We supply automated warehouses to chemical plants. Our customers keep solvent-based liquids in totes on Euro pallets, stacked in close rows where flammable vapour can occur. They want people out of those halls. We need a driverless pallet stacker that we can add to our own fleets. It collects a pallet from the floor, carries it through existing doors and over short ramps, and stacks it on another one. It finds its way without rails or wires in the floor, charges without help, and stops safely when somebody gets in its way. For exchange, the battery must come out at one side.

Stacking places are level; ramps are driven only with the load low.

| Subject | Target or limit |
|---|---|
| Volume | 100 a year |
| Rated load | 1,600 kg, centred 600 mm from the fork face |
| Pallet | EN 13698-1, entered from its 800 mm end: 600 mm over both openings, 145 mm block between them, 100 mm high |
| Gap between neighbouring pallets | 100 mm |
| Lift | laden forks at least 1,500 mm above the floor, within 20 s |
| Size, forks lowered | at most 1,300 wide, 2,700 long, 2,400 mm high |
| Mass without load | at most 1,700 kg |
| Outer turning radius | at most 2,200 mm |
| Laden travel | at least 1.0 m/s on the level; 5% ramps; 5 mm floor steps |
| Frontal contact at 0.3 m/s | laden truck stops before anything rigid touches the obstacle |
| Explosive atmosphere | Zone 1, group IIB, class T4; IEC 60079 and EN 1755; any enclosure meant to contain an explosion is tested at 10.5 bar |
| Electrical supply and units | 24 V; IP54 |

## Design

**What the load asks for**

At the limits, truck and load weigh 3,300 kg. With 2% rolling resistance, a 5% ramp needs 3,300 × 9.81 × 0.07 = 2.3 kN at the floor. Each fork carries 7.85 kN at 600 mm. The pallet leaves 100 mm of height for everything that goes in, and the neighbouring pallets leave 100 mm beside it.

**Where the weight stands**

| Choice | Alternative | Why it loses |
|---|---|---|
| Support legs under the forks | Counterbalanced truck | The body may be 1,550 long, so its centre lies about 0.63 m behind a front axle. 1,700 × 0.63 = 1,070 kg m can't hold 1,600 × 0.75 = 1,200 |
| Same | Legs outside the pallet | A leg round a 70 mm roller is 125 wide; the gap is 100 |
| Two-stage mast | Fixed mast | The carriage reaches 745 above the forks, so the mast ends above 2,245. A 180 mm lidar that sees over it makes 2,425 |
| Flameproof boxes, small sensors intrinsically safe | Purged boxes | They need clean gas on board and a purge before each start |
| One steered drive wheel | Two driven wheels | A second flameproof motor, gearbox and brake |

The load's centre lies 1,234 mm behind the steering axis and the bogie pins 1,325, so it stays between the wheels.

**Forks and legs in 100 mm**

The fork top is at 95 and the load rollers' tops at 80. Each fork is therefore a pair of 25 mm ribs that hang down beside the leg, with a 6 mm top plate between them. At the heel the ribs are 68 and 65 deep. Alone they see 7.85 kN × 0.614 m / 37.2 cm³ = 130 MPa, against a yield of 345. A round relief of R35 keeps welds out of that corner; its edge is estimated at 175 MPa.

A leg is two 15 mm bars with 8 mm plates between them, 54 deep. Each bears 7.3 kN of load and about 1.9 of truck. Where the haunch begins, 9.2 kN × 0.78 m / 44.7 cm³ = 160 MPa. The haunch runs out in R120, because a sharp corner would stand at the point of highest bending.

EN 1755 asks for faces that don't spark. Stainless steel of 2 mm covers the forks, the undersides of the ribs and the front of the carriage.

**Lifting**

Two 45 mm rams push the inner mast by 800, and two leaf chains double that to 1,600. With about 190 kg of carriage and 125 of inner mast, the rams carry (2 × 1,790 + 125) × 9.81 = 36.3 kN, which is 114 bar. The relief valve opens at 130. Each chain pulls 8.8 kN of its 49. A check valve holds the load without power.

Carriage rollers stand 600 apart, so each bears 15.7 × 0.70 / 0.6 / 2 = 9.1 kN; their static rating is 56. Shim rings take up the welded stages' tolerance.

**Driving, steering and uneven floors**

| Axis | Needs | Has |
|---|---|---|
| Traction, level | 74 N m | 4.8 × 30 × 0.92 = 132 rated |
| Traction, 5% | 261 N m | 320 peak |
| Steering on the spot | 145 N m, estimated | 1.27 × 40 × 5 × 0.8 = 203 rated |
| Lift | 36.3 kN before friction | 38 rated, 41 at the relief valve |

The brake gives 16 × 30 = 480 N m, or 4.2 kN at the 230 mm wheel. With a grip of 0.6 the tyre must carry 7 kN; the laden estimate is 10. Rigid castors would lift it off in a dip, so both castors are sprung. Five 2 mm shims over each castor follow the wear of the drive tyre.

Load rollers run in pairs 110 apart on bogies that rock 4°, enough for a 7.7 mm step. Steering of ±90° lets the truck turn about the middle between its bogies.

**Containing an explosion**

The control box's lid opening is 710 × 296. At 10.5 bar that is 221 kN, or 9.2 kN for each of 24 M8 bolts: 251 MPa. The frame is 22 thick and its bolt holes are blind, so no flame can pass them. Flame paths are milled after welding and stress relief, which would otherwise warp them. The power box's 15 mm wall also sinks the drives' heat.

**Touching before hitting**

Lidar steers the truck, and two safety scanners watch the floor. At 0.3 m/s the front edge needs 8 mm to switch, 18 to react and 36 to brake (0.3² / 2 / 1.26). Down a 5% ramp the slope takes 0.49 of the 1.26 m/s², and braking needs 0.3² / 2 / 0.77 = 58. An edge 90 deep yields 63, which is 21 short there. The trade wants a fifth more than the stopping distance: 8 + 1.2 × (18 + 58) = 99. At 63 in every 90 of depth, the edge is therefore 142 deep.

So long a nose has to clear the foot of a 5% ramp, which rises 31 under it. A drive tyre worn by the 10 mm that the castors' shims follow lets it down by another 10 × 1,950 / 1,325 = 15. The edge's underside stands at 50, with the scanners above it; at 35 it would touch after 3 mm of wear. The skirt behind it needs 17 + 13 = 30, and ends at 40.

**Pieces and processes**

A hundred trucks a year suit laser-cut plate welded in jigs; only the hood gets a forming tool.

| Pieces | Material | Process and what it asks |
|---|---|---|
| Chassis, legs, boxes | S355, S235 | laser, some bent, welded; bores reamed or milled where pieces must align |
| Uprights | S355 mast profile | cut to length and drilled |
| Carriage, ribs, fork tops | S355 | laser, welded; flat outlines |
| Claddings, shoes, noses | stainless 304 | laser, some bent |
| Axles, bogie pins | C45 | turned; pins to f7 for their bushes |
| Ring gear, steering pinion, sheaves | 42CrMo4 | turned; gears hobbed |
| Sensor pinion, cable pulley | acetal | turned; pinion hobbed |
| Hood | antistatic PC-ABS | vacuum formed; 3° draft |
| Battery slides | antistatic PTFE | milled from sheet |

Motors, gearbox, slewing ring, rams, pump, castors, rollers, battery, drives, sensors and glands are bought, certified where needed.

**Cables that turn and climb**

The motor turns with the wheel, so its phases are three single cores in free arches. The fork sensors share one lead in an energy chain; beyond a splitter, each tip sensor's lead runs in a closed duct over its inner rib. The intrinsically safe leads of bumper, steering and pendant have a trunk of their own. The pressure hose arches over the battery in bends of R90, clear of the steered wheel.

**Assembly and service**

1. Weld, machine, pressure test and paint.
2. Fit bogies, castors, and the drive unit from above.
3. Fit pump, power box and battery.
4. Shim the rollers, nest the mast stages, and bolt the mast on with sixteen M12.
5. Hang and wire the control box; close both lids.
6. Fit bumper and hood.

The battery slides out on the left once the flank is off; two of its four bolts are reached from the right, behind the bay. A fifth bolt stops it 280 mm out, until a trolley or hoist has taken it. The flank carries mast moment, so the forks must be empty. A latch that works with a flat battery must keep it on until they are right down and the pallet stands on the floor, and the pump must stay dead until it is bolted on again.

**Check against the brief**

| Target | Verdict |
|---|---|
| 100 a year | the processes suit two trucks a week; the hours for each are to be worked out |
| 1,600 kg at 600 mm | static strength met by calculation; the edge of the forks' relief (about 175 MPa) and the sweep of the legs' haunch are to be tested. The lift's rated force has only 5% in hand, on estimated masses and without friction: its pressure is to be worked out before release, and so is the fatigue of the legs' welds |
| Pallet openings | met: 570 over both forks, 190 between them, 95 high |
| 100 mm gap | met: nothing enters it |
| 1,500 mm in 20 s | met by calculation, if the lift's pressure suffices: reaches 1,695; 1,405 of lift at 110 mm/s takes 13 s |
| Size | met: 1,150 × 2,421 × 2,115 |
| 1,700 kg | estimated at 1,400 to 1,520; to be weighed |
| Turning radius | met: 2,000 |
| 1.0 m/s, 5%, 5 mm | speed and ramp met by calculation: 1.2 m/s, 320 N m, and with the drive tyre worn out the front edge clears the foot of a 5% ramp by 50 − 46 = 4 mm; its sag is to be tested, and the give of the loaded drive tyre, which that sum leaves out, to be worked out. Steps missed from a stand, and to be tested at a run: the bogies follow 7.7 mm, but from a stand the rollers need about 2 × 4.6 × 0.55 = 5.1 kN to climb 5 mm, and the motor's peak gives 2.8, so the truck must roll over them. If stopped against one, it needs somebody to jog it back with the pendant for a run-up, because only the fork tip sensors watch the way behind it, and they don't guard people |
| Frontal contact | met by calculation: down a 5% ramp the truck needs 8 + 18 + 58 = 84 mm, on the level 62 at the mass limit, and the edge yields 99; to be tested, as so deep an edge may yield less evenly |
| Explosion protection, 10.5 bar | to be tested and certified |
| 24 V, IP54 | 24 V met; IP54 applies to each unit, not to the open hood and battery bay, and is to be tested |
| Stops for people | ahead, the scanners' field must reach beyond the 1.2² / 2 / 0.77 = 0.94 m of braking down a 5% ramp; to be tested. Forks first missed: nothing guards people there (see the open points) |
| Charges without help | not shown: the truck has side contacts for 100 A, but the dock isn't in the model, and must stand outside the explosive zone |
| Own way, your fleet | lidar and radio are in the model; we have to ask you for the fleet's interface |

Trade-offs I accept, but for one hazard:

- The narrow track lets the laden truck tip sideways at an estimated 5.3° at full lift, against 13° with the forks low. It stacks on level floors only: elsewhere a tilt sensor in the control box has the safety controller cut the pump as soon as the mast leaves its home switch. While the mast is up, the controller keeps the truck creeping, and stops it where the floor tilts. Either stop also shuts the lowering valve, so somebody must then take off the hood, beside the raised load, and lower the forks by the valve's knob. That hazard I don't accept: before release, the valve needs a control outside the hood, clear of the load. The sensor's limit is to be worked out.
- Pump (160 A) and traction (200 A peak) together would overload the 250 A fuse, so it lifts only at a stand or while creeping.
- The raised mast hides part of the lidar's view to the rear.
- The heels clear the floor by only 20 mm when lowered.

Open points, not yet in the model that follows:

- The flank's lock is missing. How a latch without power feels that the forks are down and empty, and how the pump learns that the flank is bolted on, is to be worked out. The truck's release waits for this, for the lowering valve's control outside the hood, and for the tilt sensor's limit.
- The run-up at steps is missing too: what guards people behind the truck, so that it may back off by itself, is to be worked out. Each approach to a load station needs the same guard, so release waits for it too.

design.py (build123d, millimetres) builds the pieces and their assembly, and ends with product, the parts list, where each made piece names the folder of its shop programs. Its other words: bodies: what moves as one, the first standing still; joins: how the copies of a body hold; joints: a tree, each at 0 in the pose drawn; stops: copies that meet at the end of a range; couples: gears, screws, belts and cables; rolls: how it runs on the floor; springs: their two ends; cables: drawn only; order: each copy with the way it comes from, and how far; show: about six seconds of the product at work; along: threaded on before the wire is fixed; carries: the load of its use; yearly: how many are made in a year; spec: the ratings, loads, sizes and flows of such a product; drives: what moves each axis; tools: tool points with their payload; unit: two parts of one bought reducer or screw. Part 1 of 6:

FILE: design.py
"""Driverless explosion-protected pallet stacker, 1,600 kg.

The origin is on the floor under the steering axis; the drive end faces -y and the forks +y.
Plates are drawn flat about the truck's datum lines, and stood up when they are placed.
"""
import functools
import math
from collections import namedtuple

from build123d import *


# Main sizes
HALF_WIDTH = 475
GROUND_CLEAR = 30
WHEELBASE = 1325  # steering axis to bogie pins
FORK_FACE = 634
LOAD_CENTRE = 600
PAYLOAD = 1600
STROKE = 800  # of the rams; the chains double it at the forks
STEER_RANGE, STEER_TRIP, STEER_STOP = 90, 92, 95
SIDES = (-1, 1)
PLAY = 0.05  # off the shaft, in pilots and running fits

# Chassis
PLATE = 10
BULKHEAD_Y, REAR_Y = 160, 390  # outer faces of the battery bay
BAY_HALF, BAY_LOW, BAY_TOP = HALF_WIDTH - PLATE, 160, 802
COVER_T = 3
NOSE_Y, NOSE_HALF, CORNER_Y, CORNER_R = -340, 162, -287, 90  # depth of the drive end
SKIRT_T, SKIRT_LOW, SKIRT_TOP = PLATE, 40, 245
DECK_Z = 225
DECK_TOP = DECK_Z + PLATE
RISER_X, RISER_T = 190, 25
CHEEK_T, MAST_SHIM_T = 15, 5  # the shims are chosen to suit the welded chassis
BAY_Y = (BULKHEAD_Y + REAR_Y) / 2
JAMB_W, JAMB_T = 36, 20  # the flanks are screwed to jambs, so that the battery slides out sideways
JAMB_X, FLANK_W = BAY_HALF - JAMB_W / 2, REAR_Y + JAMB_T + PLATE - BULKHEAD_Y
FLANK_Y, FLANK_SCREW_Z, FLANK_DOWEL_Z = BULKHEAD_Y + FLANK_W / 2, range(200, 761, 140), (230, 730)
FLANK_SCREWS, FLANK_DOWELS = ([(s * (REAR_Y + JAMB_T / 2 - FLANK_Y), z) for s in SIDES for z in row] for row in (FLANK_SCREW_Z, FLANK_DOWEL_Z))
SLING_D, CREST_SLING, CHEEK_SLING = 30, (320, 845), (438, 750)  # four holes lift the truck, the front two its drive end
WAY, LOOM_WAY = (90, 28), (180, 50)  # grommeted slots for cables and hose
LOOM_X, LOOM_Z = -295, 772  # cables cross the bulkhead here
SENSOR_WAY = (140, 745)  # and here, apart from the intrinsically safe trunk, those of scanners, depth camera, aerial, safety encoder and thermistors
# The pressure hose keeps out of the wheel well: it arches over the battery, and is clamped down the back of the rear wall
HOSE_D, HOSE_BEND, HOSE_RISE, HOSE_TOP, HOSE_WAY_Z = 14, 90, (138, 120), 666, (655, 638)
HOSE_CLAMP_Z, HOSE_CLAMP_SCREWS = (340, 530), [(-16.5, 0), (16.5, 0)]
VENT_W, VENT_H, VENT_Z, VENTS = 10, 70, 870, 21  # warm air leaves the hood by its back
ACCESS_D, TIE_MOUNT_H = 36, 10

# Hood: each rib runs from the foot over the waist and the brow to the back
HOOD_HALF, HOOD_DRAFT, HOOD_WALL, HOOD_GAP = 428, 3, 3, 1
HOOD_LOW, HOOD_BACK = 200, 205  # the skin runs past both trim lines
BROW_Y, BROW_Z, CROWN_Z = -270, 895, 935
HOOD_RIBS = [  # x at the four stations (None: on the drafted side); y at the first three; z at the last two
    ((0, 0, 0, 0), (NOSE_Y, -335, BROW_Y), (BROW_Z, CROWN_Z)),
    ((125, 140, 170, 185), (NOSE_Y, -335, BROW_Y), (BROW_Z, CROWN_Z)),
    ((150, 166, 197, 212), (NOSE_Y, -335, BROW_Y), (BROW_Z, CROWN_Z)),
    ((166, 184, 230, 238), (-339, -334, -258), (916, 940)),
    ((184, 204, 270, 270), (-333, -306, -182), (878, 900)),
    ((200, 222, 304, 304), (-331, -303, -168), (870, 896)),
    ((220, 245, 335, 340), (-327, -312, -200), (868, 893)),
    ((255, 280, 358, 375), (-320, -305, -192), (864, 889)),
    (None, (CORNER_Y, -265, -155), (848, 872)),
    (None, (-120, -110, -40), (770, 790)),
    (None, (0, 5, 40), (560, 570)),
    (None, (170, 171, 175), (235, 237)),
]
HOOD_RAIL_FRONT, HOOD_RAIL_BACK, KEY_HOLE_D, HOOD_SCREW_Z = 14, 48, 18, (275, 425, 575)
HOOD_SCREW_Y = BULKHEAD_Y - HOOD_RAIL_BACK * math.cos(math.radians(HOOD_DRAFT)) - (HOOD_WALL + PLATE) * math.sin(math.radians(HOOD_DRAFT))
SLOT_W, SLOT_H, SLOT_R, SLOT_Z = 108, 40, 5, 653
CAP_AT, CRADLE_AT, SOCKET_AT = (0, 85), (0, -150), (158, -150)  # on the hood's top
SEAL_T, SEAL_SET = 2, 1.6  # free and squeezed
CRADLE_SCREWS, CRADLE_T = [(-40, 0), (40, 0)], 2
CATCH_SCREWS = [(0, 205), (0, 228)]

# Bumper
BUMPER_HALF, BUMPER_Y, BUMPER_BACK, BUMPER_R, BUMPER_END = 550, -495, -60, 175, -280
BUMPER_T, LOW_TIER, HIGH_TIER = 6, 80, 185  # tops of both plates; the edge below clears a 5% ramp on a worn-out drive tyre
EDGE_DEEP, EDGE_HIGH, CARRIER_T, JOINT_HALF = 25, 30, 4, 18
EDGE_FRONT, EDGE_R, EDGE_NOSE = 142, 210, 12
EDGE_SCREW_X, EDGE_SCREW_Y, EDGE_Z = (80, 330), -298, 65
WING_X, WING_Y, SCAN_TOP = 520, -195, 109  # the scanners look aft under the wings
BUMPER_BOLT_Z, WEB_X, WEB_W = (104.5, 154.5), 110, 80
WING_BOLTS = [(y, z) for y in (-135, -85) for z in BUMPER_BOLT_Z]
WEB_BOLTS = [(s * WEB_X, z) for s in SIDES for z in BUMPER_BOLT_Z]
PAD_L, PAD_H, PAD_T, PAD_SCREWS = 200, 45, 18, [(-70, 0), (70, 0)]
BUMPER_PAD, FLANK_PAD = (-265, HIGH_TIER - BUMPER_T - PAD_H / 2), (265, 137)  # y and z of the side edges
SCANNER_X, SCANNER_Y, SCANNER_SCREWS = 345, -400, [(-55, -30), (55, -30), (0, 55)]
BUMPER_LEAD_Z, BUMPER_LEAD_Y = 161, -292
CLIP_AT, CLIP_T, CLIP_REACH, CLIP_DROP = (500, -408), 1, 11, 3.1  # a clip under each corner of the upper tier holds a side edge's lead
SKIRT_EARTH = (-200, 207)  # y and z of the screws for the bumper's bonding leads

# Charging arm
ARM_X, ARM_Y, ARM_W, ARM_T = -532, -90, 180, 5
ARM_ROOT, ARM_TIP = (195, 342), (222, 325)  # bottom and top
ARM_EAVE, ARM_CLEAR = ARM_X + 15, -HOOD_HALF - 3  # ends of its roof
BRUSH_Z, BRUSH_PITCH, INSULATOR_T, CONTACT_T = 274, 50, 12, 6
INSULATOR_SCREWS = [(-68, 0), (68, 0)]
CONTACTS, CONTACT_SCREWS = [(0, s * BRUSH_PITCH / 2) for s in SIDES], [(-35, 0), (35, 0)]
PILLAR_H, PALM_T, LUG_OFFSET, LUG_BARREL, CHARGE_LEAD_Z = 18, 1.5, 18, 20, DECK_Z - 18  # terminals

# Legs and passive wheels
LEG_X, LEG_GAP, LEG_BAR, LEG_SKIN = 190, 95, 15, 8
LEG_TOP, HAUNCH_TOP, LEG_END, TOE_T, TOE_H = 84, BAY_LOW - PLATE, WHEELBASE + 130, 20, 40
HAUNCH_EDGE, HAUNCH_Y, HAUNCH_R = 440, 475, 120  # the leg is bent hardest at the haunch's foot, so this runs out in a wide sweep
REST_Y, REST_W = (590, 1160), 50  # the lowered forks lie on these pads, 7 above the load rollers
ROLLER_D, ROLLER_W, ROLLER_PITCH = 80, 70, 55
AXLE_D, BOGIE_Z, BOGIE_LOW, BOGIE_T, BOGIE_GAP, BOGIE_HALF = 20, 57, 19, 10, 74, ROLLER_PITCH + 21
BOGIE_ROCK, BOGIE_WELL, BOGIE_TAIL = 4, 110, 8  # its tail reaches between the leg's plates, which stop it both ways
BUSH_D = 23  # a dry-running bush in each bogie plate bears 4.6 kN, a sixth of its rating
# Spring pins through both leg bars keep the bogie pin from turning and walking
SPRING_PIN_D = 5  # nominal diameter: that of the drilled hole
SPRING_PIN_L = 40  # length
SPRING_PIN_WALL = 1  # wall thickness
SPRING_PIN_CHAMFER = 1  # length of the tapered ends
SPRING_PIN_SLOT = 0.6  # slot width, fitted
CASTOR_X, CASTOR_Y, CASTOR_D, CASTOR_TYRE, CASTOR_TRAIL = 300, 40, 125, 75, 38
SHIM_T, SHIMS = 2, 5  # one is drawn out of each pack for every 2 mm that the drive tyre wears
CASTOR_TOP = DECK_Z - SHIMS * SHIM_T
# Each wheel trails on a sprung rocker, and can rise 12 and fall 5. It bears 1.2 kN on the level and 2.1 at the top of its travel,
# so that the laden drive wheel keeps 10 kN, and 8.2 in a dip of 12; its brake needs 7
ROCKER_L, ROCKER_RANGE, ROCKER_T, HORN_H, HORN_T = 100, (-3, 7), 8, 70, 18
ROCKER_Y, ROCKER_Z, ROCKER_HALF = CASTOR_TRAIL - ROCKER_L, CASTOR_D / 2 - CASTOR_TOP, CASTOR_TYRE / 2 + 2 + ROCKER_T
COIL_D, COIL_WIRE, COIL_FREE, COIL_FITTED, COIL_TOP = 36, 6, 104, 92, -48  # 7.5 active coils, 65 N/mm
COILS, COIL_SEAT = [(s * 70, ROCKER_Y + 75) for s in SIDES], COIL_TOP - COIL_FITTED
CASTOR_W, CASTOR_L, CASTOR_PLATE_T = 175, 140, 12
CASTOR_BOLTS = [(x * 140 / 2, y * 105 / 2) for x in SIDES for y in SIDES]

# Drive and steering
WHEEL_D, WHEEL_W, STUD_R = 230, 75, 45
AXLE_Z = WHEEL_D / 2
LAY_X, HELICAL_RATIO, BEVEL_RATIO = 72, 5, 6
GEAR_Z, GEAR_W, GEAR_BOSS = 295, 25, 30
MODULE, RING_TEETH, PINION_TEETH, BACKLASH = 3, 90, 18, 0.15
PINION_W, PINION_BORE, SENSOR_PINION_W, SENSOR_BORE = 30, 20, 20, 10
RING_TIP, PINION_TIP, RING_BOSS_D = MODULE * (RING_TEETH + 2), MODULE * (PINION_TEETH + 2), 214
PINION_Z = GEAR_Z - 2
CENTRES = MODULE * (RING_TEETH + PINION_TEETH) / 2
PINION_ANGLE, SENSOR_ANGLE = -90, -134
SLEW_BORE, SLEW_D, SLEW_H, SLEW_RECESS = 160, 280, 35, 3
SLEW_INNER_R, SLEW_OUTER_R = 92, 128
SLEW_Z = GEAR_Z + GEAR_BOSS
DRIVE_Z, DRIVE_T, DRIVE_BORE, DRIVE_FRONT = SLEW_Z + SLEW_H, 20, 224, -280
DRIVE_TOP = DRIVE_Z + DRIVE_T
DRIVE_BOLT_Y, DRIVE_DOWEL_Y, TOOLING_HOLES = (-170, -25, 120), -135, [(-140, 130), (140, 130)]
REDUCER_PILOT, REDUCER_BOLTS = 60, [(x, y) for x in (-50, 50) for y in (-30, 12)]
SENSOR_PILOT, SENSOR_BOLTS = 24, [(0, -38), (0, 38)]
MOTOR_FLANGE, TERMINAL_H, MOTOR_H, MOTOR_GLAND_R = 35, 330, 375, 46
BRAKE_TOP, ENCODER_H, SAFETY_ENCODER_H = 318, 16, 26  # two encoders sit on the rotor's tail, one over the other
LUG_R, LUG_W, LUG_T, LUG_SHOULDER = 157, 30, 8, 25  # its tongue trips the switches; its shoulders, so many degrees to each side, meet the posts
SWITCH_R, SWITCH_LEAD = 152, 3  # a switch trips when the tongue's edge is so far short of its axis; 50 of free air lie between it and its post
STOP_R, STOP_D, STOP_BORE, STOP_H = 130, 20, 10.5, 25
STAND_Y, STAND_T, STAND_BOLTS = -221, 5, [(-40, -255), (40, -255)]
JUNCTION_Z, JUNCTION_SCREWS = 480, [(0, -62), (0, 62)]
DEPTH_CAMERA_SCREWS = [(-45, -32), (45, -32)]

# Mast
MAST_Y, MAST_HALF, MAST_TOP = 522, 409, 1810
CHANNEL_D, CHANNEL_W, FLANGE_T, WEB_T = 121.3, 41, 21.3, 10.8  # both stages have the section of mast profile Standard 2, with a track of 78.7
# Combined bearing 4.056, the mate of that profile; its heights count from the face that its pin is welded into
GUIDE_D, GUIDE_W, GUIDE_H, GUIDE_COLLAR, GUIDE_PIN_D, GUIDE_PIN_L = 77.7, 23, 36.5, 54, 40, 11.5
THRUST_D, THRUST_W, THRUST_PROUD, THRUST_PLAY = 26, 14, 3, 0.2  # its side-thrust roller, and the play of that on the web
GUIDE_SEAT, GUIDE_JOURNAL = GUIDE_H - THRUST_PROUD - GUIDE_W, 16
GUIDE_SHIM_D, GUIDE_SHIM_T = 50, 1  # rings to DIN 988 under each bearing, stacked from 0 to 2 to give that play in the welded stages
GUIDE_STEP = WEB_T + THRUST_PLAY + GUIDE_H + GUIDE_SHIM_T  # from the back of a channel to the face that carries its bearings
MAST_FRONT = MAST_Y - CHANNEL_D / 2
INNER_HALF = MAST_HALF - GUIDE_STEP
INNER_CLEAR = INNER_HALF - CHANNEL_W
HEAD_T, FOOT_T, TIE_H = 20, 25, 60
HEAD_Z, FOOT_TOP = MAST_TOP - HEAD_T, HAUNCH_TOP + FOOT_T
OUTER_Z, INNER_Z = (40, HEAD_Z - 5), (60, HEAD_Z)
MAST_BOLTS = [(y, z) for y in (-25, 25) for z in (230, 290, 670, 730)]  # M12, 3.4 kN of shear each; their tips end 0.8 under the track
MID_TIE_Z, TOP_TIE_Z, TOP_TIE_Y, LOW_TIE_Z = 845, 1745, 382, 250
BLOCK_X, BLOCK_W, BLOCK_H = 387, 35, 40
RAM_X, RAM_Y, RAM_D, ROD_D, RAM_TOP = 295, 425, 60, 45, 1660
RAM_PORT_Z, RAM_PORT_TURN, U_BOLT_Z = 205, 12, 832
RAM_HOSE_CORNER = 112  # from the ram's axis: the hose's stiff end, 50 long, aims between rear wall and chain anchor
MID_TIE_Y = RAM_Y - RAM_D / 2
CHAIN_X, CHAIN_PITCH, CHAIN_W, CHAIN_H = 175, 15.875, 20.3, 15  # BL534 to ISO 4347, its width over the pins
SHEAVE_R, SHEAVE_Z, SHEAVE_GAP, SHEAVE_PIN, PIN_HEAD = 55, 1720, 31, 25, 34
SHEAVE_Y, SHEAVE_SEAT = RAM_Y + SHEAVE_R, 47  # the seat is P7, for a bearing NNF 5005
FALL_Y, CHEEK_HALF = SHEAVE_Y + SHEAVE_R, 40
STANDING_TOP = SHEAVE_Z - 100  # below this the chains never bend
DRAG_X, DRAG_W, DRAG_T, DRAG_SCREWS = -85, 50, 24, [(2, 28), (17, 28)]  # energy chain
STUB_D, STUB_SPIGOT, STUB_SOCKET, STUB_VENT = 68, 25, 12, 14  # the carriage's bosses for those pins
MAST_ROLLER_Z, CARRIAGE_ROLLER_Z = (130, 900), (160, 760)
TOP_SWITCH, HOME_SWITCH = (-347, 852), (-201, 1733)
HOME_SWITCH_D, HOME_GAP = 18, 3  # it keeps a sheave cheek in range while the mast's head rocks in the play of the tracks
HOME_SWITCH_Y = SHEAVE_Y - CHEEK_HALF - HOME_GAP
TEE_Y, TEE_H, TEE_SCREWS = 408, 60, [(-14, 27), (14, 27)]
WIRE_AT, WIRE_SCREWS, WIRE_LUG_SCREWS = (85, 438), [(-40, 0), (40, 0)], [(0, 80), (0, 110)]
SWITCH_L = 80

# Carriage and forks
FORK_L, FORK_W, FORK_TOP = 1150, 190, 95  # 570 over both, for the opening of 600 x 100 of a Euro pallet to EN 13698-1
FORK_T, CLAD_T, CLAD_LAP, RIB_T = 6, 2, 4, 25  # as EN 1755 asks, stainless steel covers each face that can touch load, rack or floor
STEEL_TOP, FORK_UNDER = FORK_TOP - CLAD_T, FORK_TOP - CLAD_T - FORK_T
RIB_OUT, FORK_ROOM = FORK_W / 2 - CLAD_T, FORK_W / 2 - CLAD_T - RIB_T
DUCT_H, DUCT_MOUTH = 5, 120  # the tip sensor's lead lies shut in between the inner rib and the cladding
TIP_L, TIP_HALF, TIP_R, TIP_DROOP, NOSE_T, NOSE_H = 110, 45, 20, 5, 4, 40
BLADE_L = FORK_L - TIP_L
RIB_Y, WAIST_Y, FACE_T, CARRIAGE_TOP = 488, 555, 12, 840
FACE_Y = FORK_FACE - CLAD_T - FACE_T
HEEL_R, HEEL_Y, HEEL_LOW, HEEL_TIE_Z = 35, HAUNCH_Y + 60, 22, 60
ANCHOR_Z, SHELF_Z, SHELF_T, LEAD_MOUNT_Y, LEAD_MOUNT_Z = 640, 800, 8, 570, (200, 420, 640)
LOAD_SENSOR_Z, LOAD_SENSOR_SUNK = 128, 4  # level with a pallet's deck, on the floor or on the forks
SPLITTER_AT, SPLITTER_H, SPLITTER_SCREWS = (DRAG_X + 20, FALL_Y + 13), 30, [(0, -35), (0, 35)]
STUB_H = INNER_HALF - GUIDE_STEP - LEG_X - RIB_OUT

# Flameproof boxes: flat joints to IEC 60079-1, milled after welding and stress relief, with blind bolt holes that leave 3 or more behind the drill's point
TEST_BAR = 1.5 * 7  # each box is tested at one and a half times the pressure of an explosion
FRAME_T, FRAME_W, WALL_T, WALL_R, FACING_STOCK = 22, 40, 10, 15, 3
ENTRY_L = 12  # thread of glands and lamps; more than five full turns of it lie in a wall
TAG_T, DISC_T = 1, 2
BOX_HALF, BOX_LOW, BOX_TOP, BOX_Y, BOX_BACK = 395, 1190, 1665, 165, 380
SHELL_HALF, SHELL_LOW, ROOF = BOX_HALF - 5, BOX_LOW + 5, BOX_TOP - 5
SHELL_Y = (BOX_Y + FRAME_T, BOX_BACK - WALL_T)
LID_T, LID_H, LID_Z = 22, 376, 1477
LID_EYE_X = 142.5  # tapped for lifting eyes, which are fitted only to take the lid off
BOX_RIB_X, BOX_RIB_T, BOX_RIB_H, STAY_Z = (-205, 0, 205), 20, 50, (1285, 1320)
LID_BOLTS = [(95 * i, 87 * j) for i in range(-4, 5) for j in range(-2, 3) if abs(i) == 4 or abs(j) == 2]
LID_BOLT_L, LID_RUNOUT = 35, 1.5  # the tap goes so many pitches past the bolt, and the drill as many past the tap
LID_PINS = [(s * 237.5, LID_BOLTS[-1][1]) for s in SIDES]  # the unbolted lid hangs on them
SCREEN_W, SCREEN_H, GLASS_LAP, SCREEN_TAG_Z = 230, 150, 15, 87
CEMENT_T, GLASS_T, GASKET_T, GASKET_SET = 1, 15, 6, 4  # the glass touches no steel
GLASS_W, GLASS_H, WINDOW_T = SCREEN_W + 2 * GLASS_LAP, SCREEN_H + 2 * GLASS_LAP, CEMENT_T + GLASS_T + GASKET_SET
SCREEN_BOLTS = [(x, y) for x in (-143, 143) for y in (-70, 70)]
CONTROL_Z, CONTROL_PITCH, LEGEND_Z = 1230, 62, 1262
BOX_BOLTS = [(s * BLOCK_X, z) for s in SIDES for z in (1168, 1686)]  # the upper two are studs, on which the box is hung
SIDE_LAMP_AT, ELBOW_AT = (260, 1593), (255, 1370)
SIDE_STOP_AT = (330, ELBOW_AT[1])  # a stop button on each side, behind the elbow
ROOF_GLANDS = [(-177, 220), (-140, 220), (140, 220), (177, 220), (-152, 300)]
SPEED_GLAND, THERMISTOR_GLAND = (318, 240), (355, 240)
FLOOR_GLANDS = [*((s * x, 330) for s in SIDES for x in (355, 318, 281)), SPEED_GLAND, THERMISTOR_GLAND]  # intrinsically safe leads on the left, the others on the right
AERIAL_AT, COUPLER_AT, SMALL_BORE = (97, 220), (318, 285), 7
PANEL_T, PANEL_Y, PANEL_BOLTS = 4, SHELL_Y[1] - PLATE, [(x, z) for x in (-245, 245) for z in (-120, 120)]
PANEL_FACE = PANEL_Y - PANEL_T
RAIL_ENDS, RAIL_SCREWS = (-345, 39), [(-332, 0), (-195, 0), (24, 0)]
ISOLATOR_X, BARRIER_X = (-336, -319), (-302, -285, -268, -251)  # field terminals below, the others above; 52 clear of the next module
SPEED_X, CONTROLLER_X, CONVERTER_X, MONITOR_X, RADIO_X, NETWORK_X, THERMISTOR_X = -180, -143, -99, -69, -41, -4, 28
COMPUTER_AT, COMPUTER_SCREWS = (120, 0), [(x, z) for x in (-60, 60) for z in (-100, 100)]
TILT_AT, TILT_SCREWS, TILT_H = (305, 92), [(0, -28), (0, 28)], 30
BOARD_AT, BOARD_W, BOARD_H, BOARD_T, STANDOFF_H = (275, 0), 130, 90, 1.6, 10
BOARD_SCREWS = [(x, y) for x in (-60, 0, 60) for y in (-40, 40)]
BOARD_PLUGS = {"supply": (-15, 37), "stop button": (-30, -37), "controller": (30, 37), "drives": (30, -37), "spot lamp": (-35, 37)}

POWER_X, POWER_BACK_T, POWER_DEEP, POWER_LID_T = -210, 15, 135, 13  # power box
POWER_Y, POWER_Z, POWER_W, POWER_H = -11, 515, 338, 360
POWER_WALL_X = POWER_X - POWER_BACK_T
POWER_RIM_X = POWER_WALL_X - POWER_DEEP
POWER_TOP, POWER_LOW, POWER_FRONT = POWER_Z + POWER_H / 2 - 5, POWER_Z - POWER_H / 2 + 5, POWER_Y - POWER_W / 2 + 5
POWER_LID_BOLTS = [(77 * i, 80 * j) for i in range(-2, 3) for j in range(-2, 3) if 2 in (abs(i), abs(j))]  # all above the charging arm
POWER_LID_PINS = [(s * 115, POWER_LID_BOLTS[-1][1]) for s in SIDES]
POWER_BOLTS, POWER_PINS = ([(x, z) for x in row for z in (POWER_LOW - 20, POWER_TOP + 20)] for row in ((-340, -245), (-310,)))
ROW_A, ROW_B = -262, -328
PUMP_GLAND, VALVE_GLAND, *PHASE_GLANDS = ((ROW_A, y) for y in (-110, -48, 0, 42, 84))
PLUS_GLAND, MINUS_GLAND, SERVO_GLAND, BRAKE_GLAND, TRUNK_GLAND = ((ROW_B, y) for y in (-110, -55, -8, 36, 85))
SIGNAL_GLAND, CHARGE_GLANDS = (-285, 122), [(ROW_B, ARM_Y + s * 25) for s in SIDES]
GLAND_SEALS = {20: 11, 25: 14, 32: 23}  # each seal is drawn shut on its cable
INVERTERS = [(-72, 578), (52, 578)]
FUSE, CHARGE_CONTACTOR, MAIN_CONTACTOR, BRANCH_FUSES, PRECHARGER, SERVO_DRIVE = ((y, 433) for y in (-119, -74, -24, 19, 52, 92))
INVERTER_SCREWS, UNIT_SCREWS = [(x, y) for x in (-48, 48) for y in (-68, 68)], [(0, -48), (0, 48)]

# Sensors and lamps on the roof
POST_Y, POST_W, POST_DEEP, POST_WALL, POST_TOP = 325, 140, 80, 6, 1875
LIDAR_Y, LEVEL_T, LIDAR_EAR = 290, 8, 95
SPACER_D, SPACER_BORE, SPACER_H = 18, 9, 44  # shim rings under the spacers level the lidar; they are left out
LEVEL_BOLTS = [(-43, 30), (43, 30), (0, -42)]
LEVEL_Z = POST_TOP + LEVEL_T + SPACER_H
CAMERA_Z, CAMERA_TILT, CAMERA_REACH, CAMERA_BOLTS = 1775, 35, 138, [(-45, 1682), (45, 1682)]
YOKE_Y, YOKE_W, YOKE_T = 250, 140, 4
YOKE_STUDS = [(s * 52, 0) for s in SIDES]
LAMP_X, LAMP_Z, LAMP_TILT, SOUNDER_X, SOUNDER_Z = 300, 1789, 20, -280, 1742

# Battery and hydraulic pack
BATTERY_L, BATTERY_W, BATTERY_H, BATTERY_WALL, BATTERY_RIM, BATTERY_LID_T = 860, 180, 410, 12, 30, 15
BATTERY_LIP, BATTERY_LIP_H = 4, 14  # the lid lies in a rebate, so that its flame path opens upward, away from the walls of the bay
SLIDE_L, SLIDE_W, SLIDE_T, SLIDE_PITCH, SLIDE_SUNK, SLIDE_SCREWS = 920, 30, 8, 130, 2, [(x, 0) for x in range(-420, 421, 210)]
BATTERY_Y, BATTERY_Z = 283, BAY_LOW + SLIDE_T
BATTERY_BOLTS = [(s * JAMB_X, z) for s in SIDES for z in (120, 360)]
BATTERY_STOP, BATTERY_DRAW, CATCH_DEEP = (-JAMB_X, BATTERY_H + 20), 280, 26  # a bolt over the lid stops it so far out, until a trolley or hoist has taken it
BAY_GUIDE_HALF, BAY_GUIDE_Z, BAY_GUIDE_PLAY = 420, BATTERY_Z + 45, 1
FRONT_GUIDE = BATTERY_Y - BATTERY_W / 2 - BAY_GUIDE_PLAY - BULKHEAD_Y - PLATE  # how far each guide stands out from its wall
REAR_GUIDE = REAR_Y - PLATE - BATTERY_Y - BATTERY_W / 2 - BAY_GUIDE_PLAY
BATTERY_PLUGS, SIGNAL_PLUG = [(ROW_B - 25, 0), (ROW_B + 25, 0)], (-258, 0)
PACK_X, PACK_Y, PACK_Z = 305, 65, 440
PACK_BOLTS = [(x, z) for x in (-72, 72) for z in (20, 65)]
PACK_PINS = [(PACK_X + x, PACK_Z - 3) for x in (-72, 72)]  # its flange stands on them while the bolts go in
PUMP_MOTOR_BOLTS, PUMP_BOLTS, TANK_BOLTS = [(x, y) for x in (-32, 32) for y in (-32, 32)], [(-22, 0), (22, 0)], [(x, y) for x in (-47, 47) for y in (-52, 52)]
CELLS, CELL_H, POLE_X = [(x, y) for y in (-38, 38) for x in (-285, -95, 95, 285)], 209, 62
MANAGER_Z, MANAGER_SCREWS, PARTITION_X = 270, [(x, y) for x in (-402, 402) for y in (-45, 45)], (-190, 0, 190)
BATTERY_LID_BOLTS = [(x, s * (BATTERY_W / 2 - BATTERY_LIP - 10)) for x in range(-416, 417, 104) for s in SIDES]  # 12 of flame path inside them
COVER_SCREWS, TRUNK_X, TRUNK_Y, TRUNK_D = (-75, 75), 380, ELBOW_AT[0], GLAND_SEALS[25]

UP, DOWN, LEFT, RIGHT, FORE, AFT = (0, 0, 1), (0, 0, -1), (-1, 0, 0), (1, 0, 0), (0, -1, 0), (0, 1, 0)
COARSE = {3: 0.5, 4: 0.7, 5: 0.8, 6: 1, 8: 1.25, 10: 1.5, 12: 1.75, 16: 2}
CUT = Mode.SUBTRACT


# ---------------------------------------------------------------- places

def polar(r, angle):
    return r * math.cos(math.radians(angle)), r * math.sin(math.radians(angle))


def circle_of(r, count, first=0):
    return [polar(r, first + 360 * k / count) for k in range(count)]


def about(centre, points):
    return [(centre[0] + u, centre[1] + v) for u, v in points]


def across(y, x=0, z=0):
    """Stands a plate across the truck, its thickness running forward from y."""
    return Pos(x, y, z) * Rot(90, 0, 0)


def along(x, y=0, z=0):
    """Stands a plate along the truck, its thickness running to the right from x."""
    return Location(Plane((x, y, z), x_dir=AFT, z_dir=RIGHT))


def outward(side, x, y, z):
    """On the left or right at the distance x, with z pointing out and y up."""
    return Location(Plane((side * x, y, z), x_dir=(0, side, 0), z_dir=(side, 0, 0)))


def side_x(y):
    return HOOD_HALF - (BULKHEAD_Y - y) * math.tan(math.radians(HOOD_DRAFT))


def side_way(side):
    x, y = polar(1, -HOOD_DRAFT)
    return Vector(side * x, y, 0)


def on_side(side, y, z):
    """On the drafted side that skirt and hood share."""
    return outward(side, side_x(y), y, z) * Rot(0, -side * HOOD_DRAFT, 0)


def on_hood(x, y):
    slope = (CROWN_Z - BROW_Z) / (HOOD_BACK - BROW_Y)
    return Pos(x, y, BROW_Z + slope * (y - BROW_Y)) * Rot(math.degrees(math.atan(slope)), 0, 0)


def under_hood(x, y):
    return on_hood(x, y) * Pos(0, 0, -HOOD_WALL) * Rot(180, 0, 0)


def spots(place, points, z=0):
    return [place * Pos(u, v, z) for u, v in points]


# ---------------------------------------------------------------- machined holes

RUNOUT = 1.6  # pitches of drilled hole under a thread
Bore = namedtuple("Bore", "kind d place depth pitch runout", defaults=[RUNOUT])


def bores(kind, d, depth, places, pitch=None, runout=RUNOUT):
    """Holes down the -z of each place. Kinds: drill, ream, sink, tap (through), blind (tapped) and dowel (blind, reamed)."""
    return [Bore(kind, d, place, depth, pitch or COARSE.get(d), runout) for place in places]


def through(kind, d, t, points, pitch=None):
    return bores(kind, d, t, spots(Pos(), points, t), pitch)


def in_top_edge(points, t):
    return [Pos(u, v, t / 2) * Rot(-90, 0, 0) for u, v in points]


STOP_POSTS = [polar(STOP_R, 90 + s * (STEER_STOP + LUG_SHOULDER + math.degrees(math.asin(STOP_D / 2 / STOP_R)))) for s in SIDES]
STEER_SWITCHES = [polar(SWITCH_R, 90 + s * (STEER_TRIP + math.degrees(math.asin((LUG_W / 2 + SWITCH_LEAD) / SWITCH_R)))) for s in SIDES]
LUG_SCREWS = [polar(SLEW_INNER_R + 3, 90 + s * 14) for s in SIDES]
PINION_AT, SENSOR_AT = polar(CENTRES, PINION_ANGLE), polar(CENTRES, SENSOR_ANGLE)
SENSOR_PLACE = Pos(*SENSOR_AT) * Rot(0, 0, SENSOR_ANGLE + 180)
BRUSH_PLACE = outward(-1, -ARM_X, ARM_Y, BRUSH_Z)
POWER_UNITS = [(at, INVERTER_SCREWS) for at in INVERTERS] + [(at, UNIT_SCREWS) for at in (SERVO_DRIVE, PRECHARGER, BRANCH_FUSES, CHARGE_CONTACTOR, MAIN_CONTACTOR, FUSE)]
POWER_SCREWS = [p for at, screws in POWER_UNITS for p in about(at, screws)]
FLIP = Rot(180, 0, 0)
EDGE_SCREWS = [across(BUMPER_Y + CARRIER_T, x, EDGE_Z) * FLIP for x in (*(s * x for s in SIDES for x in EDGE_SCREW_X), 0)]
EDGE_END_SCREWS = [outward(s, BUMPER_HALF - CARRIER_T, EDGE_SCREW_Y, EDGE_Z) * FLIP for s in SIDES]
HOOD_SCREWS = [on_side(s, HOOD_SCREW_Y, z) for s in SIDES for z in HOOD_SCREW_Z]
SKIRT_EARTHS = [on_side(s, *SKIRT_EARTH) for s in SIDES]
CLIP_SCREWS = [(s * CLIP_AT[0], CLIP_AT[1]) for s in SIDES]
AXLE_LOCKS = [across(BOGIE_LOW, s * ROLLER_PITCH, BOGIE_T / 2) for s in SIDES]
MOTOR_ENTRIES = [polar(MOTOR_GLAND_R, angle) for angle in (-60, 0, 60, 180, 120)]
*MOTOR_PHASES, MOTOR_SIGNALS, MOTOR_SPEED = MOTOR_ENTRIES
SLIDES = [(0, BATTERY_Y + s * SLIDE_PITCH / 2) for s in SIDES]
TIP_SENSOR = across(TIP_L, 0, -NOSE_H / 2) * FLIP
LIVE_SCREWS = [p for at in CONTACTS for p in about(at, CONTACT_SCREWS)]
DECK_WAYS = [Pos(0, BUMPER_LEAD_Y), Pos(ROW_B - 6, ARM_Y) * Rot(0, 0, 90)]
SKIRT_WAYS = [across(NOSE_Y, 0, BUMPER_LEAD_Z), on_side(-1, ARM_Y, CHARGE_LEAD_Z)]
FRONT_WAY, REAR_WAY = (Pos(round(HOSE_RISE[0] * (TEE_Y - y) / (TEE_Y - HOSE_RISE[1])), z) * Rot(0, 0, 90)
                       for y, z in zip((BULKHEAD_Y + PLATE / 2, REAR_Y - PLATE / 2), HOSE_WAY_Z))

HOLES = {
    "Bulkhead": through("tap", 10, PLATE, POWER_BOLTS + about((PACK_X, PACK_Z), PACK_BOLTS)) + through("ream", 10, PLATE, POWER_PINS + PACK_PINS),
    "Rear wall": through("tap", 6, PLATE, [p for z in HOSE_CLAMP_Z for p in about((0, z), HOSE_CLAMP_SCREWS)]),
    "Bay floor": through("tap", 5, PLATE, [p for x, y in SLIDES for p in about((x, y - BAY_Y), SLIDE_SCREWS)]),
    "Battery slide": through("sink", 5, SLIDE_T, SLIDE_SCREWS),
    "Sill": through("tap", 5, PLATE, about(FLANK_PAD, PAD_SCREWS)),
    "Mast cheek": through("drill", 13.5, CHEEK_T, about((MAST_Y, 0), MAST_BOLTS)),
    "Jamb": bores("blind", 10, 18, [outward(1, JAMB_W / 2, z, JAMB_T / 2) for z in FLANK_SCREW_Z])
    + bores("dowel", 12, 20, [outward(1, JAMB_W / 2, z, JAMB_T / 2) for z in FLANK_DOWEL_Z])
    + through("drill", 11, JAMB_T, [(0, BATTERY_Z + z) for _, z in BATTERY_BOLTS[:2]]) + through("tap", 12, JAMB_T, [(0, BATTERY_Z + BATTERY_STOP[1])]),
    "Flank": through("sink", 10, PLATE, FLANK_SCREWS) + through("ream", 12 + PLAY, PLATE, FLANK_DOWELS)
    + bores("blind", 5, 12, in_top_edge([(u, BAY_TOP) for u in COVER_SCREWS], PLATE)),
    "Deck": through("tap", 12, PLATE, [p for s in SIDES for p in about((s * CASTOR_X, CASTOR_Y), CASTOR_BOLTS)]),
    "Skirt": bores("tap", 10, SKIRT_T, [on_side(s, y, z) for s in SIDES for y, z in WING_BOLTS] + spots(across(NOSE_Y), WEB_BOLTS))
    + bores("tap", 5, SKIRT_T, spots(across(NOSE_Y), CATCH_SCREWS)) + bores("tap", 6, SKIRT_T, SKIRT_EARTHS),
    "Bumper top": through("tap", 5, BUMPER_T, CLIP_SCREWS),
    "Drive riser": bores("blind", 12, 24, in_top_edge([(y, DRIVE_Z) for y in DRIVE_BOLT_Y], RISER_T))
    + bores("dowel", 10, 18, in_top_edge([(DRIVE_DOWEL_Y, DRIVE_Z)], RISER_T)),
    "Hood rail": through("tap", 6, PLATE, [(0, z) for z in HOOD_SCREW_Z]),
    "Charging arm": bores("tap", 5, ARM_T, spots(BRUSH_PLACE, INSULATOR_SCREWS)),
    "Charging insulator": through("drill", 5.5, INSULATOR_T, INSULATOR_SCREWS) + through("drill", 6.6, INSULATOR_T, LIVE_SCREWS),
    "Hood": [Bore("drill", d, place * Pos(0, 0, 1), HOOD_WALL + 2, None) for d, places in (
        (11, HOOD_SCREWS), (4.5, spots(on_hood(*CRADLE_AT), CRADLE_SCREWS)), (20.5, [on_hood(*CAP_AT), on_hood(*SOCKET_AT)])) for place in places],
    "Charging contact": through("sink", 6, CONTACT_T, [(0, 0), *CONTACT_SCREWS]),
    "Leg bar": bores("drill", SPRING_PIN_D, LEG_TOP - GROUND_CLEAR, [across(GROUND_CLEAR, WHEELBASE, LEG_BAR / 2)])
    + through("ream", AXLE_D, LEG_BAR, [(WHEELBASE, BOGIE_Z)]),
    "Bogie plate": bores("tap", 5, 14, AXLE_LOCKS)
    + through("ream", AXLE_D, BOGIE_T, [(s * ROLLER_PITCH, ROLLER_D / 2) for s in SIDES]) + through("ream", BUSH_D, BOGIE_T, [(0, BOGIE_Z)]),
    "Bogie pin": bores("drill", SPRING_PIN_D, AXLE_D, [across(-AXLE_D / 2, 0, z) for z in (LEG_BAR / 2, LEG_GAP + 1.5 * LEG_BAR)]),
    "Drive plate": through("drill", 11, DRIVE_T, circle_of(SLEW_OUTER_R, 8, 22.5)) + through("drill", 6.6, DRIVE_T, TOOLING_HOLES)
    + through("drill", 13.5, DRIVE_T, [(s * RISER_X, y) for s in SIDES for y in DRIVE_BOLT_Y])
    + through("ream", 10 + PLAY, DRIVE_T, [(s * RISER_X, DRIVE_DOWEL_Y) for s in SIDES])
    + through("tap", 8, DRIVE_T, about(PINION_AT, REDUCER_BOLTS) + STAND_BOLTS)
    + bores("tap", 5, DRIVE_T, spots(SENSOR_PLACE, SENSOR_BOLTS, DRIVE_T))
    + through("tap", 12, DRIVE_T, STEER_SWITCHES, 1)
    + through("tap", 10, DRIVE_T, STOP_POSTS),
    "Ring gear": through("drill", 11, GEAR_BOSS, circle_of(SLEW_INNER_R, 6, 30)),
    "Steering lug": through("drill", 8.5, LUG_T, LUG_SCREWS),
    "Camera stand": bores("tap", 5, STAND_T, spots(across(STAND_Y, 0, JUNCTION_Z), JUNCTION_SCREWS, STAND_T)
                          + spots(across(STAND_Y, 0, SLOT_Z), DEPTH_CAMERA_SCREWS, STAND_T)),
    "Outer upright": bores("tap", 12, WEB_T, spots(across(0), MAST_BOLTS)),
    "Inner upright": bores("drill", GUIDE_PIN_D, WEB_T, [across(0, 0, z) for z in MAST_ROLLER_Z]),
    "Mast foot": through("drill", 17.5, FOOT_T, [(s * x, RAM_Y) for s in SIDES for x in (CHAIN_X, RAM_X)])
    + bores("blind", 5, 12, spots(Pos(), about(WIRE_AT, WIRE_SCREWS) + about((0, TEE_Y), TEE_SCREWS), FOOT_T)),
    "Middle tie": through("drill", 9, PLATE, [(s * RAM_X + e * (RAM_D / 2 + 4), U_BOLT_Z) for s in SIDES for e in SIDES])
    + through("drill", 6.6, PLATE, [(DRAG_X + s * 15, MID_TIE_Z) for s in SIDES]) + through("tap", 12, PLATE, [TOP_SWITCH], 1),
    "Top tie": bores("tap", HOME_SWITCH_D, PLATE, [across(TOP_TIE_Y, *HOME_SWITCH)], 1),
    "Box bracket": bores("blind", 12, 22, [Pos(0, 0, MAST_FRONT - BOX_BACK)]),
    "Mast head": through("drill", 17.5, HEAD_T, [(s * RAM_X, RAM_Y) for s in SIDES]),
    "Sheave cheek": bores("tap", 8, CHEEK_HALF - 8, [outward(-1, CHEEK_HALF, 0, CHEEK_T / 2)]) + through("ream", SHEAVE_PIN, CHEEK_T, [(0, 0)]),
    "Fork rib": through("ream", STUB_SPIGOT, RIB_T, [(MAST_Y, z) for z in CARRIAGE_ROLLER_Z]),
    "Carriage plate": through("tap", 12, FACE_T, [(0, LOAD_SENSOR_Z)], 1),
    "Carriage shelf": through("tap", 5, SHELF_T, about((DRAG_X, FALL_Y), DRAG_SCREWS) + about(WIRE_AT, WIRE_LUG_SCREWS) + about(SPLITTER_AT, SPLITTER_SCREWS)),
    "Anchor block": through("drill", 17.5, FOOT_T, [(CHAIN_X - LEG_X, FALL_Y)]),
    "Fork nose": bores("tap", 12, NOSE_T, [TIP_SENSOR], 1),
    "Edge tab": through("tap", 5, BUMPER_T, PAD_SCREWS),
    "Box frame": bores("blind", 8, LID_BOLT_L - LID_T + LID_RUNOUT * COARSE[8], spots(Pos(0, LID_Z), LID_BOLTS, FRAME_T), runout=LID_RUNOUT)
    + bores("dowel", 10, 14, spots(Pos(0, LID_Z), LID_PINS, FRAME_T))
    + through("tap", 22, FRAME_T, [(CONTROL_PITCH * k, CONTROL_Z) for k in range(-2, 3)], 1.5),
    "Box shell": bores("tap", 20, WALL_T, spots(Pos(), [*ROOF_GLANDS, AERIAL_AT], ROOF), 1.5)
    + [Bore("tap", d, outward(s, SHELL_HALF, *at), WALL_T, 1.5) for s in SIDES for d, at in ((20, SIDE_LAMP_AT), (22, SIDE_STOP_AT), (25, ELBOW_AT))],
    "Box floor": through("tap", 20, WALL_T, [*FLOOR_GLANDS, COUPLER_AT], 1.5),
    "Panel bar": through("tap", 6, PLATE, [(0, z) for _, z in PANEL_BOLTS[:2]]),
    "Mounting panel": through("tap", 4, PANEL_T, RAIL_SCREWS + about(COMPUTER_AT, COMPUTER_SCREWS) + about(TILT_AT, TILT_SCREWS))
    + through("tap", 3, PANEL_T, about(BOARD_AT, BOARD_SCREWS)),
    "Box lid": bores("blind", 5, 10, spots(FLIP, SCREEN_BOLTS)) + through("drill", 9, LID_T, LID_BOLTS) + through("drill", 10.5, LID_T, LID_PINS)
    + bores("blind", 8, 14, in_top_edge([(s * LID_EYE_X, LID_H / 2) for s in SIDES], LID_T)),
    "Window frame": through("drill", 5.5, WINDOW_T, SCREEN_BOLTS),
    "Sensor post": bores("tap", 6, POST_WALL, spots(across(-POST_DEEP / 2, 0, -ROOF), CAMERA_BOLTS)),
    "Post cap": through("tap", 8, LEVEL_T, LEVEL_BOLTS),
    "Lamp yoke": bores("drill", 8, YOKE_T, spots(FLIP, YOKE_STUDS)),
    "Levelling plate": through("sink", 8, LEVEL_T, LEVEL_BOLTS) + through("tap", 6, LEVEL_T, [(s * LIDAR_EAR, 0) for s in SIDES])
    + through("ream", 12, LEVEL_T, [(0, 0)]),
    "Power frame": bores("blind", 8, 14, spots(Pos(), POWER_LID_BOLTS, FRAME_T)) + bores("dowel", 10, 10, spots(Pos(), POWER_LID_PINS, FRAME_T)),
    "Power shell": bores("tap", 32, WALL_T, spots(Pos(), [PUMP_GLAND], POWER_TOP), 1.5)
    + bores("tap", 25, WALL_T, spots(Pos(), [PLUS_GLAND, MINUS_GLAND, TRUNK_GLAND], POWER_TOP), 1.5)
    + bores("tap", 20, WALL_T, spots(Pos(), [*PHASE_GLANDS, SERVO_GLAND, BRAKE_GLAND, VALVE_GLAND, SIGNAL_GLAND], POWER_TOP), 1.5),
    "Power floor": through("tap", 20, WALL_T, CHARGE_GLANDS, 1.5),
    "Power wall": bores("blind", 5, 8.5, [Pos(*at) * FLIP for at in POWER_SCREWS]),
    "Power lid": through("drill", 9, POWER_LID_T, POWER_LID_BOLTS) + through("drill", 10.5, POWER_LID_T, POWER_LID_PINS),
}
SINK = {5: (5.5, 11.3 + 2 * SLIDE_SUNK), 6: (6.6, 13.6), 8: (9, 18.1), 10: (11, 22.6)}  # clearance and countersink for ISO 10642


# ---------------------------------------------------------------- features, used inside a builder

def drill(piece):
    """Cuts the machined holes of a piece; threads stand at their major diameter."""
    tools = []
    for hole in HOLES[piece]:
        d, depth = hole.d, hole.depth
        if hole.kind == "blind":
            core, floor = d - hole.pitch, depth + hole.runout * hole.pitch
            profile = [(d, 0), (d, -depth), (core, -depth), (core, -floor), (0, -floor - 0.3 * core)]
        elif hole.kind == "dowel":
            profile = [(d, 0), (d, -depth), (0, -depth - 0.3 * d)]
        elif hole.kind == "sink":
            clear, mouth = SINK[d]
            profile = [(mouth, 0), (clear, (clear - mouth) / 2), (clear, -depth), (0, -depth)]
        else:
            profile = [(d, 0), (d, -depth), (0, -depth)]
        tools.append(hole.place * revolved(((0, 0), *profile)))
    if tools:
        add(tools, mode=CUT)


@functools.cache
def revolved(profile):
    return Solid.revolve(Face(Wire.make_polygon([(d / 2, 0, z) for d, z in profile])), 360, Axis.Z)


def turned(*profile, at=Pos(), mode=Mode.ADD):
    """Revolves an outline of (diameter, z)."""
    add(at * revolved(profile), mode=mode)


def rod(d, z0, z1, at=Pos(), bore=0, mode=Mode.ADD):
    turned((bore, z0), (d, z0), (d, z1), (bore, z1), at=at, mode=mode)


def rods(d, z0, z1, points, at=Pos(), mode=CUT):
    add([place * revolved(((0, z0), (d, z0), (d, z1), (0, z1))) for place in spots(at, points)], mode=mode)


def block(x0, x1, y0, y1, z0, z1, r=0, mode=Mode.ADD):
    """A box between two corners, its upright edges rounded to r."""
    box = Solid.make_box(x1 - x0, y1 - y0, z1 - z0, Plane((x0, y0, z0)))
    add(box.fillet(r, box.edges().filter_by(Axis.Z)) if r else box, mode=mode)


def hexagon(flats, z0, z1, at=Pos(), mode=Mode.ADD):
    corners = [(x, y, z0) for x, y in circle_of(flats / math.sqrt(3), 6)]
    add(at * Solid.extrude(Face(Wire.make_polygon(corners)), (0, 0, z1 - z0)), mode=mode)


def panel(u0, u1, v0, v1, r=0, mode=Mode.ADD):
    with Locations(((u0 + u1) / 2, (v0 + v1) / 2)):
        if r:
            RectangleRounded(abs(u1 - u0), abs(v1 - v0), r, mode=mode)
        else:
            Rectangle(abs(u1 - u0), abs(v1 - v0), mode=mode)


def pierce(d, points):
    with Locations(*points):
        Circle(d / 2, mode=CUT)


def slots(size, *places):
    with Locations(*places):
        SlotOverall(*size, mode=CUT)


def outline(*points, mode=Mode.ADD):
    Polygon(*points, align=None, mode=mode)


def symmetric(*points):
    outline(*points, *((-u, v) for u, v in reversed(points)))


def inset(points, distance):
    """An open line of corners, moved to its left."""
    points = [Vector(p) for p in points]
    normals = [Vector(UP).cross(b - a).normalized() for a, b in zip(points, points[1:])]
    pairs = zip([normals[0], *normals], [*normals, normals[-1]])
    return [p + (m + n) * (distance / (1 + m.dot(n))) for p, (m, n) in zip(points, pairs)]


def bent(points, t, radius):
    """The section of a bent plate: its outer corners, anticlockwise, its thickness and its inside radius."""
    inner = inset(points, t)
    with BuildSketch() as section:
        with BuildLine():
            FilletPolyline(*points, radius=radius + t)
            FilletPolyline(*inner, radius=radius)
            Line(points[0], inner[0])
            Line(points[-1], inner[-1])
        make_face()
    return section.sketch


def rounded(points, radius):
    """A face whose corners are rounded, but for the first and the last."""
    with BuildSketch() as face:
        with BuildLine():
            FilletPolyline(*points, radius=radius)
            Line(points[-1], points[0])
        make_face()
    return face.sketch

def gear_outline(teeth):
    """Involute teeth of 20 degrees, the first on +x."""
    pitch_r = MODULE * teeth / 2
    base, root, tip = pitch_r * math.cos(math.radians(20)), pitch_r - 1.25 * MODULE, pitch_r + MODULE

    def half_angle(r):
        involute = lambda radius: math.tan(a := math.acos(min(base / radius, 1))) - a
        return math.degrees((math.pi * MODULE / 2 - BACKLASH) / 2 / pitch_r + involute(pitch_r) - involute(r))

    start = max(base, root)
    with BuildSketch() as wheel:
        edges = []
        for k in range(teeth):
            flank = lambda r, side, turn=360 * k / teeth: polar(r, turn + side * half_angle(r))
            for side in SIDES:
                edges.append(Edge.make_three_point_arc(*(flank(r, side) for r in (start, (start + tip) / 2, tip))))
                if start > root:
                    edges.append(Edge.make_line(flank(root, side), flank(start, side)))
            edges.append(Edge.make_three_point_arc(flank(tip, -1), flank(tip, 0), flank(tip, 1)))
            edges.append(Edge.make_line(flank(root, 1), flank(root, -1, 360 * (k + 1) / teeth)))
        make_face(edges)
    return wheel.sketch


# ---------------------------------------------------------------- chassis

SKIRT_HALF = [(NOSE_HALF, NOSE_Y), (side_x(CORNER_Y), CORNER_Y), (side_x(BULKHEAD_Y - 0.5), BULKHEAD_Y - 0.5)]
SKIRT_LINE = [(-x, y) for x, y in reversed(SKIRT_HALF)] + SKIRT_HALF
LEG_HALF = LEG_GAP / 2 + LEG_BAR


def make_bulkhead():
    with BuildPart() as part:
        with BuildSketch():  # its crest closes the back of the hood
            symmetric((BAY_HALF, GROUND_CLEAR), (BAY_HALF, BAY_TOP), (424, BAY_TOP), (420, 852), (398, 876), (360, 887), (270, 894), (228, 930))
            slots(LOOM_WAY, (LOOM_X, LOOM_Z))
            slots(WAY, FRONT_WAY, SENSOR_WAY)
            pierce(SLING_D, [(side * CREST_SLING[0], CREST_SLING[1]) for side in SIDES])
            with Locations((0, VENT_Z)), GridLocations(2 * VENT_W, 0, VENTS, 1):
                SlotOverall(VENT_H, VENT_W, 90, mode=CUT)
            with Locations((POWER_RIM_X - FRAME_T, POWER_Z)):  # 30 of free space behind the power box's flame path
                SlotOverall(POWER_H + 24, 24, 90, mode=CUT)
        extrude(amount=PLATE)
        drill("Bulkhead")
    return part.part


def make_rear_wall():
    with BuildPart() as part:
        with BuildSketch():
            panel(-BAY_HALF, BAY_HALF, GROUND_CLEAR, BAY_TOP)
            for side in SIDES:
                panel(side * LEG_X - LEG_HALF - 0.2, side * LEG_X + LEG_HALF + 0.2, 0, HAUNCH_TOP, mode=CUT)
            slots(WAY, REAR_WAY)
            pierce(11, about((0, BATTERY_Z), BATTERY_BOLTS))
            pierce(13.5, about((0, BATTERY_Z), [BATTERY_STOP]))
        extrude(amount=PLATE)
        drill("Rear wall")
    return part.part


def make_bay_floor():
    with BuildPart() as part:
        with BuildSketch():
            Rectangle(2 * BAY_HALF, REAR_Y - BULKHEAD_Y - 2 * PLATE)
            pierce(60, [(-370, 0), (0, 0), (370, 0)])  # drains
        extrude(amount=PLATE)
        drill("Bay floor")
    return part.part


def make_battery_slide():
    with BuildPart() as part:
        with BuildSketch():
            RectangleRounded(SLIDE_L, SLIDE_W, 5)
        extrude(amount=SLIDE_T)
        drill("Battery slide")
    return part.part


def make_battery_guide():
    with BuildPart() as part:
        with BuildSketch():  # its ends lead the battery in
            symmetric((BAY_GUIDE_HALF, 0), (BAY_GUIDE_HALF, FRONT_GUIDE - 5), (BAY_GUIDE_HALF - 30, FRONT_GUIDE))
        extrude(amount=PLATE)
    return part.part


def make_rear_battery_guide():
    with BuildPart() as part:
        with BuildSketch():  # it runs the whole width of the bay, so that the battery meets no step
            Rectangle(2 * (BAY_HALF - 1), SLIDE_W)
        extrude(amount=REAR_GUIDE)
    return part.part


def make_sill():
    with BuildPart() as part:
        with BuildSketch():
            panel(BULKHEAD_Y, REAR_Y, GROUND_CLEAR, BAY_LOW)
        extrude(amount=PLATE)
        drill("Sill")
    return part.part


def make_jamb():
    with BuildPart() as part:
        with BuildSketch():
            panel(-JAMB_W / 2, JAMB_W / 2, BAY_LOW + PLATE, BAY_TOP - PLATE)
        extrude(amount=JAMB_T)
        drill("Jamb")
    return part.part


def make_flank():
    with BuildPart() as part:
        with BuildSketch():  # its hardened dowels take the mast's moment to the bulkhead, 19 kN each at most; it comes off only with the forks empty
            panel(-FLANK_W / 2, FLANK_W / 2, BAY_LOW + 1, BAY_TOP, 3)
        extrude(amount=PLATE)
        drill("Flank")
    return part.part


def make_mast_cheek():
    with BuildPart() as part:
        with BuildSketch():
            outline((REAR_Y, 100), (MAST_Y, 100), (MAST_Y + 60, 180), (MAST_Y + 60, 770), (MAST_Y + 35, 795), (REAR_Y, 795))
            pierce(SLING_D, [CHEEK_SLING])
        extrude(amount=CHEEK_T)
        drill("Mast cheek")
    return part.part


def make_mast_shim():
    with BuildPart() as part:
        with BuildSketch():
            panel(-50, 50, MAST_BOLTS[0][1] - 30, MAST_BOLTS[-1][1] + 30, 6)
            pierce(13.5, MAST_BOLTS)
        extrude(amount=MAST_SHIM_T)
    return part.part
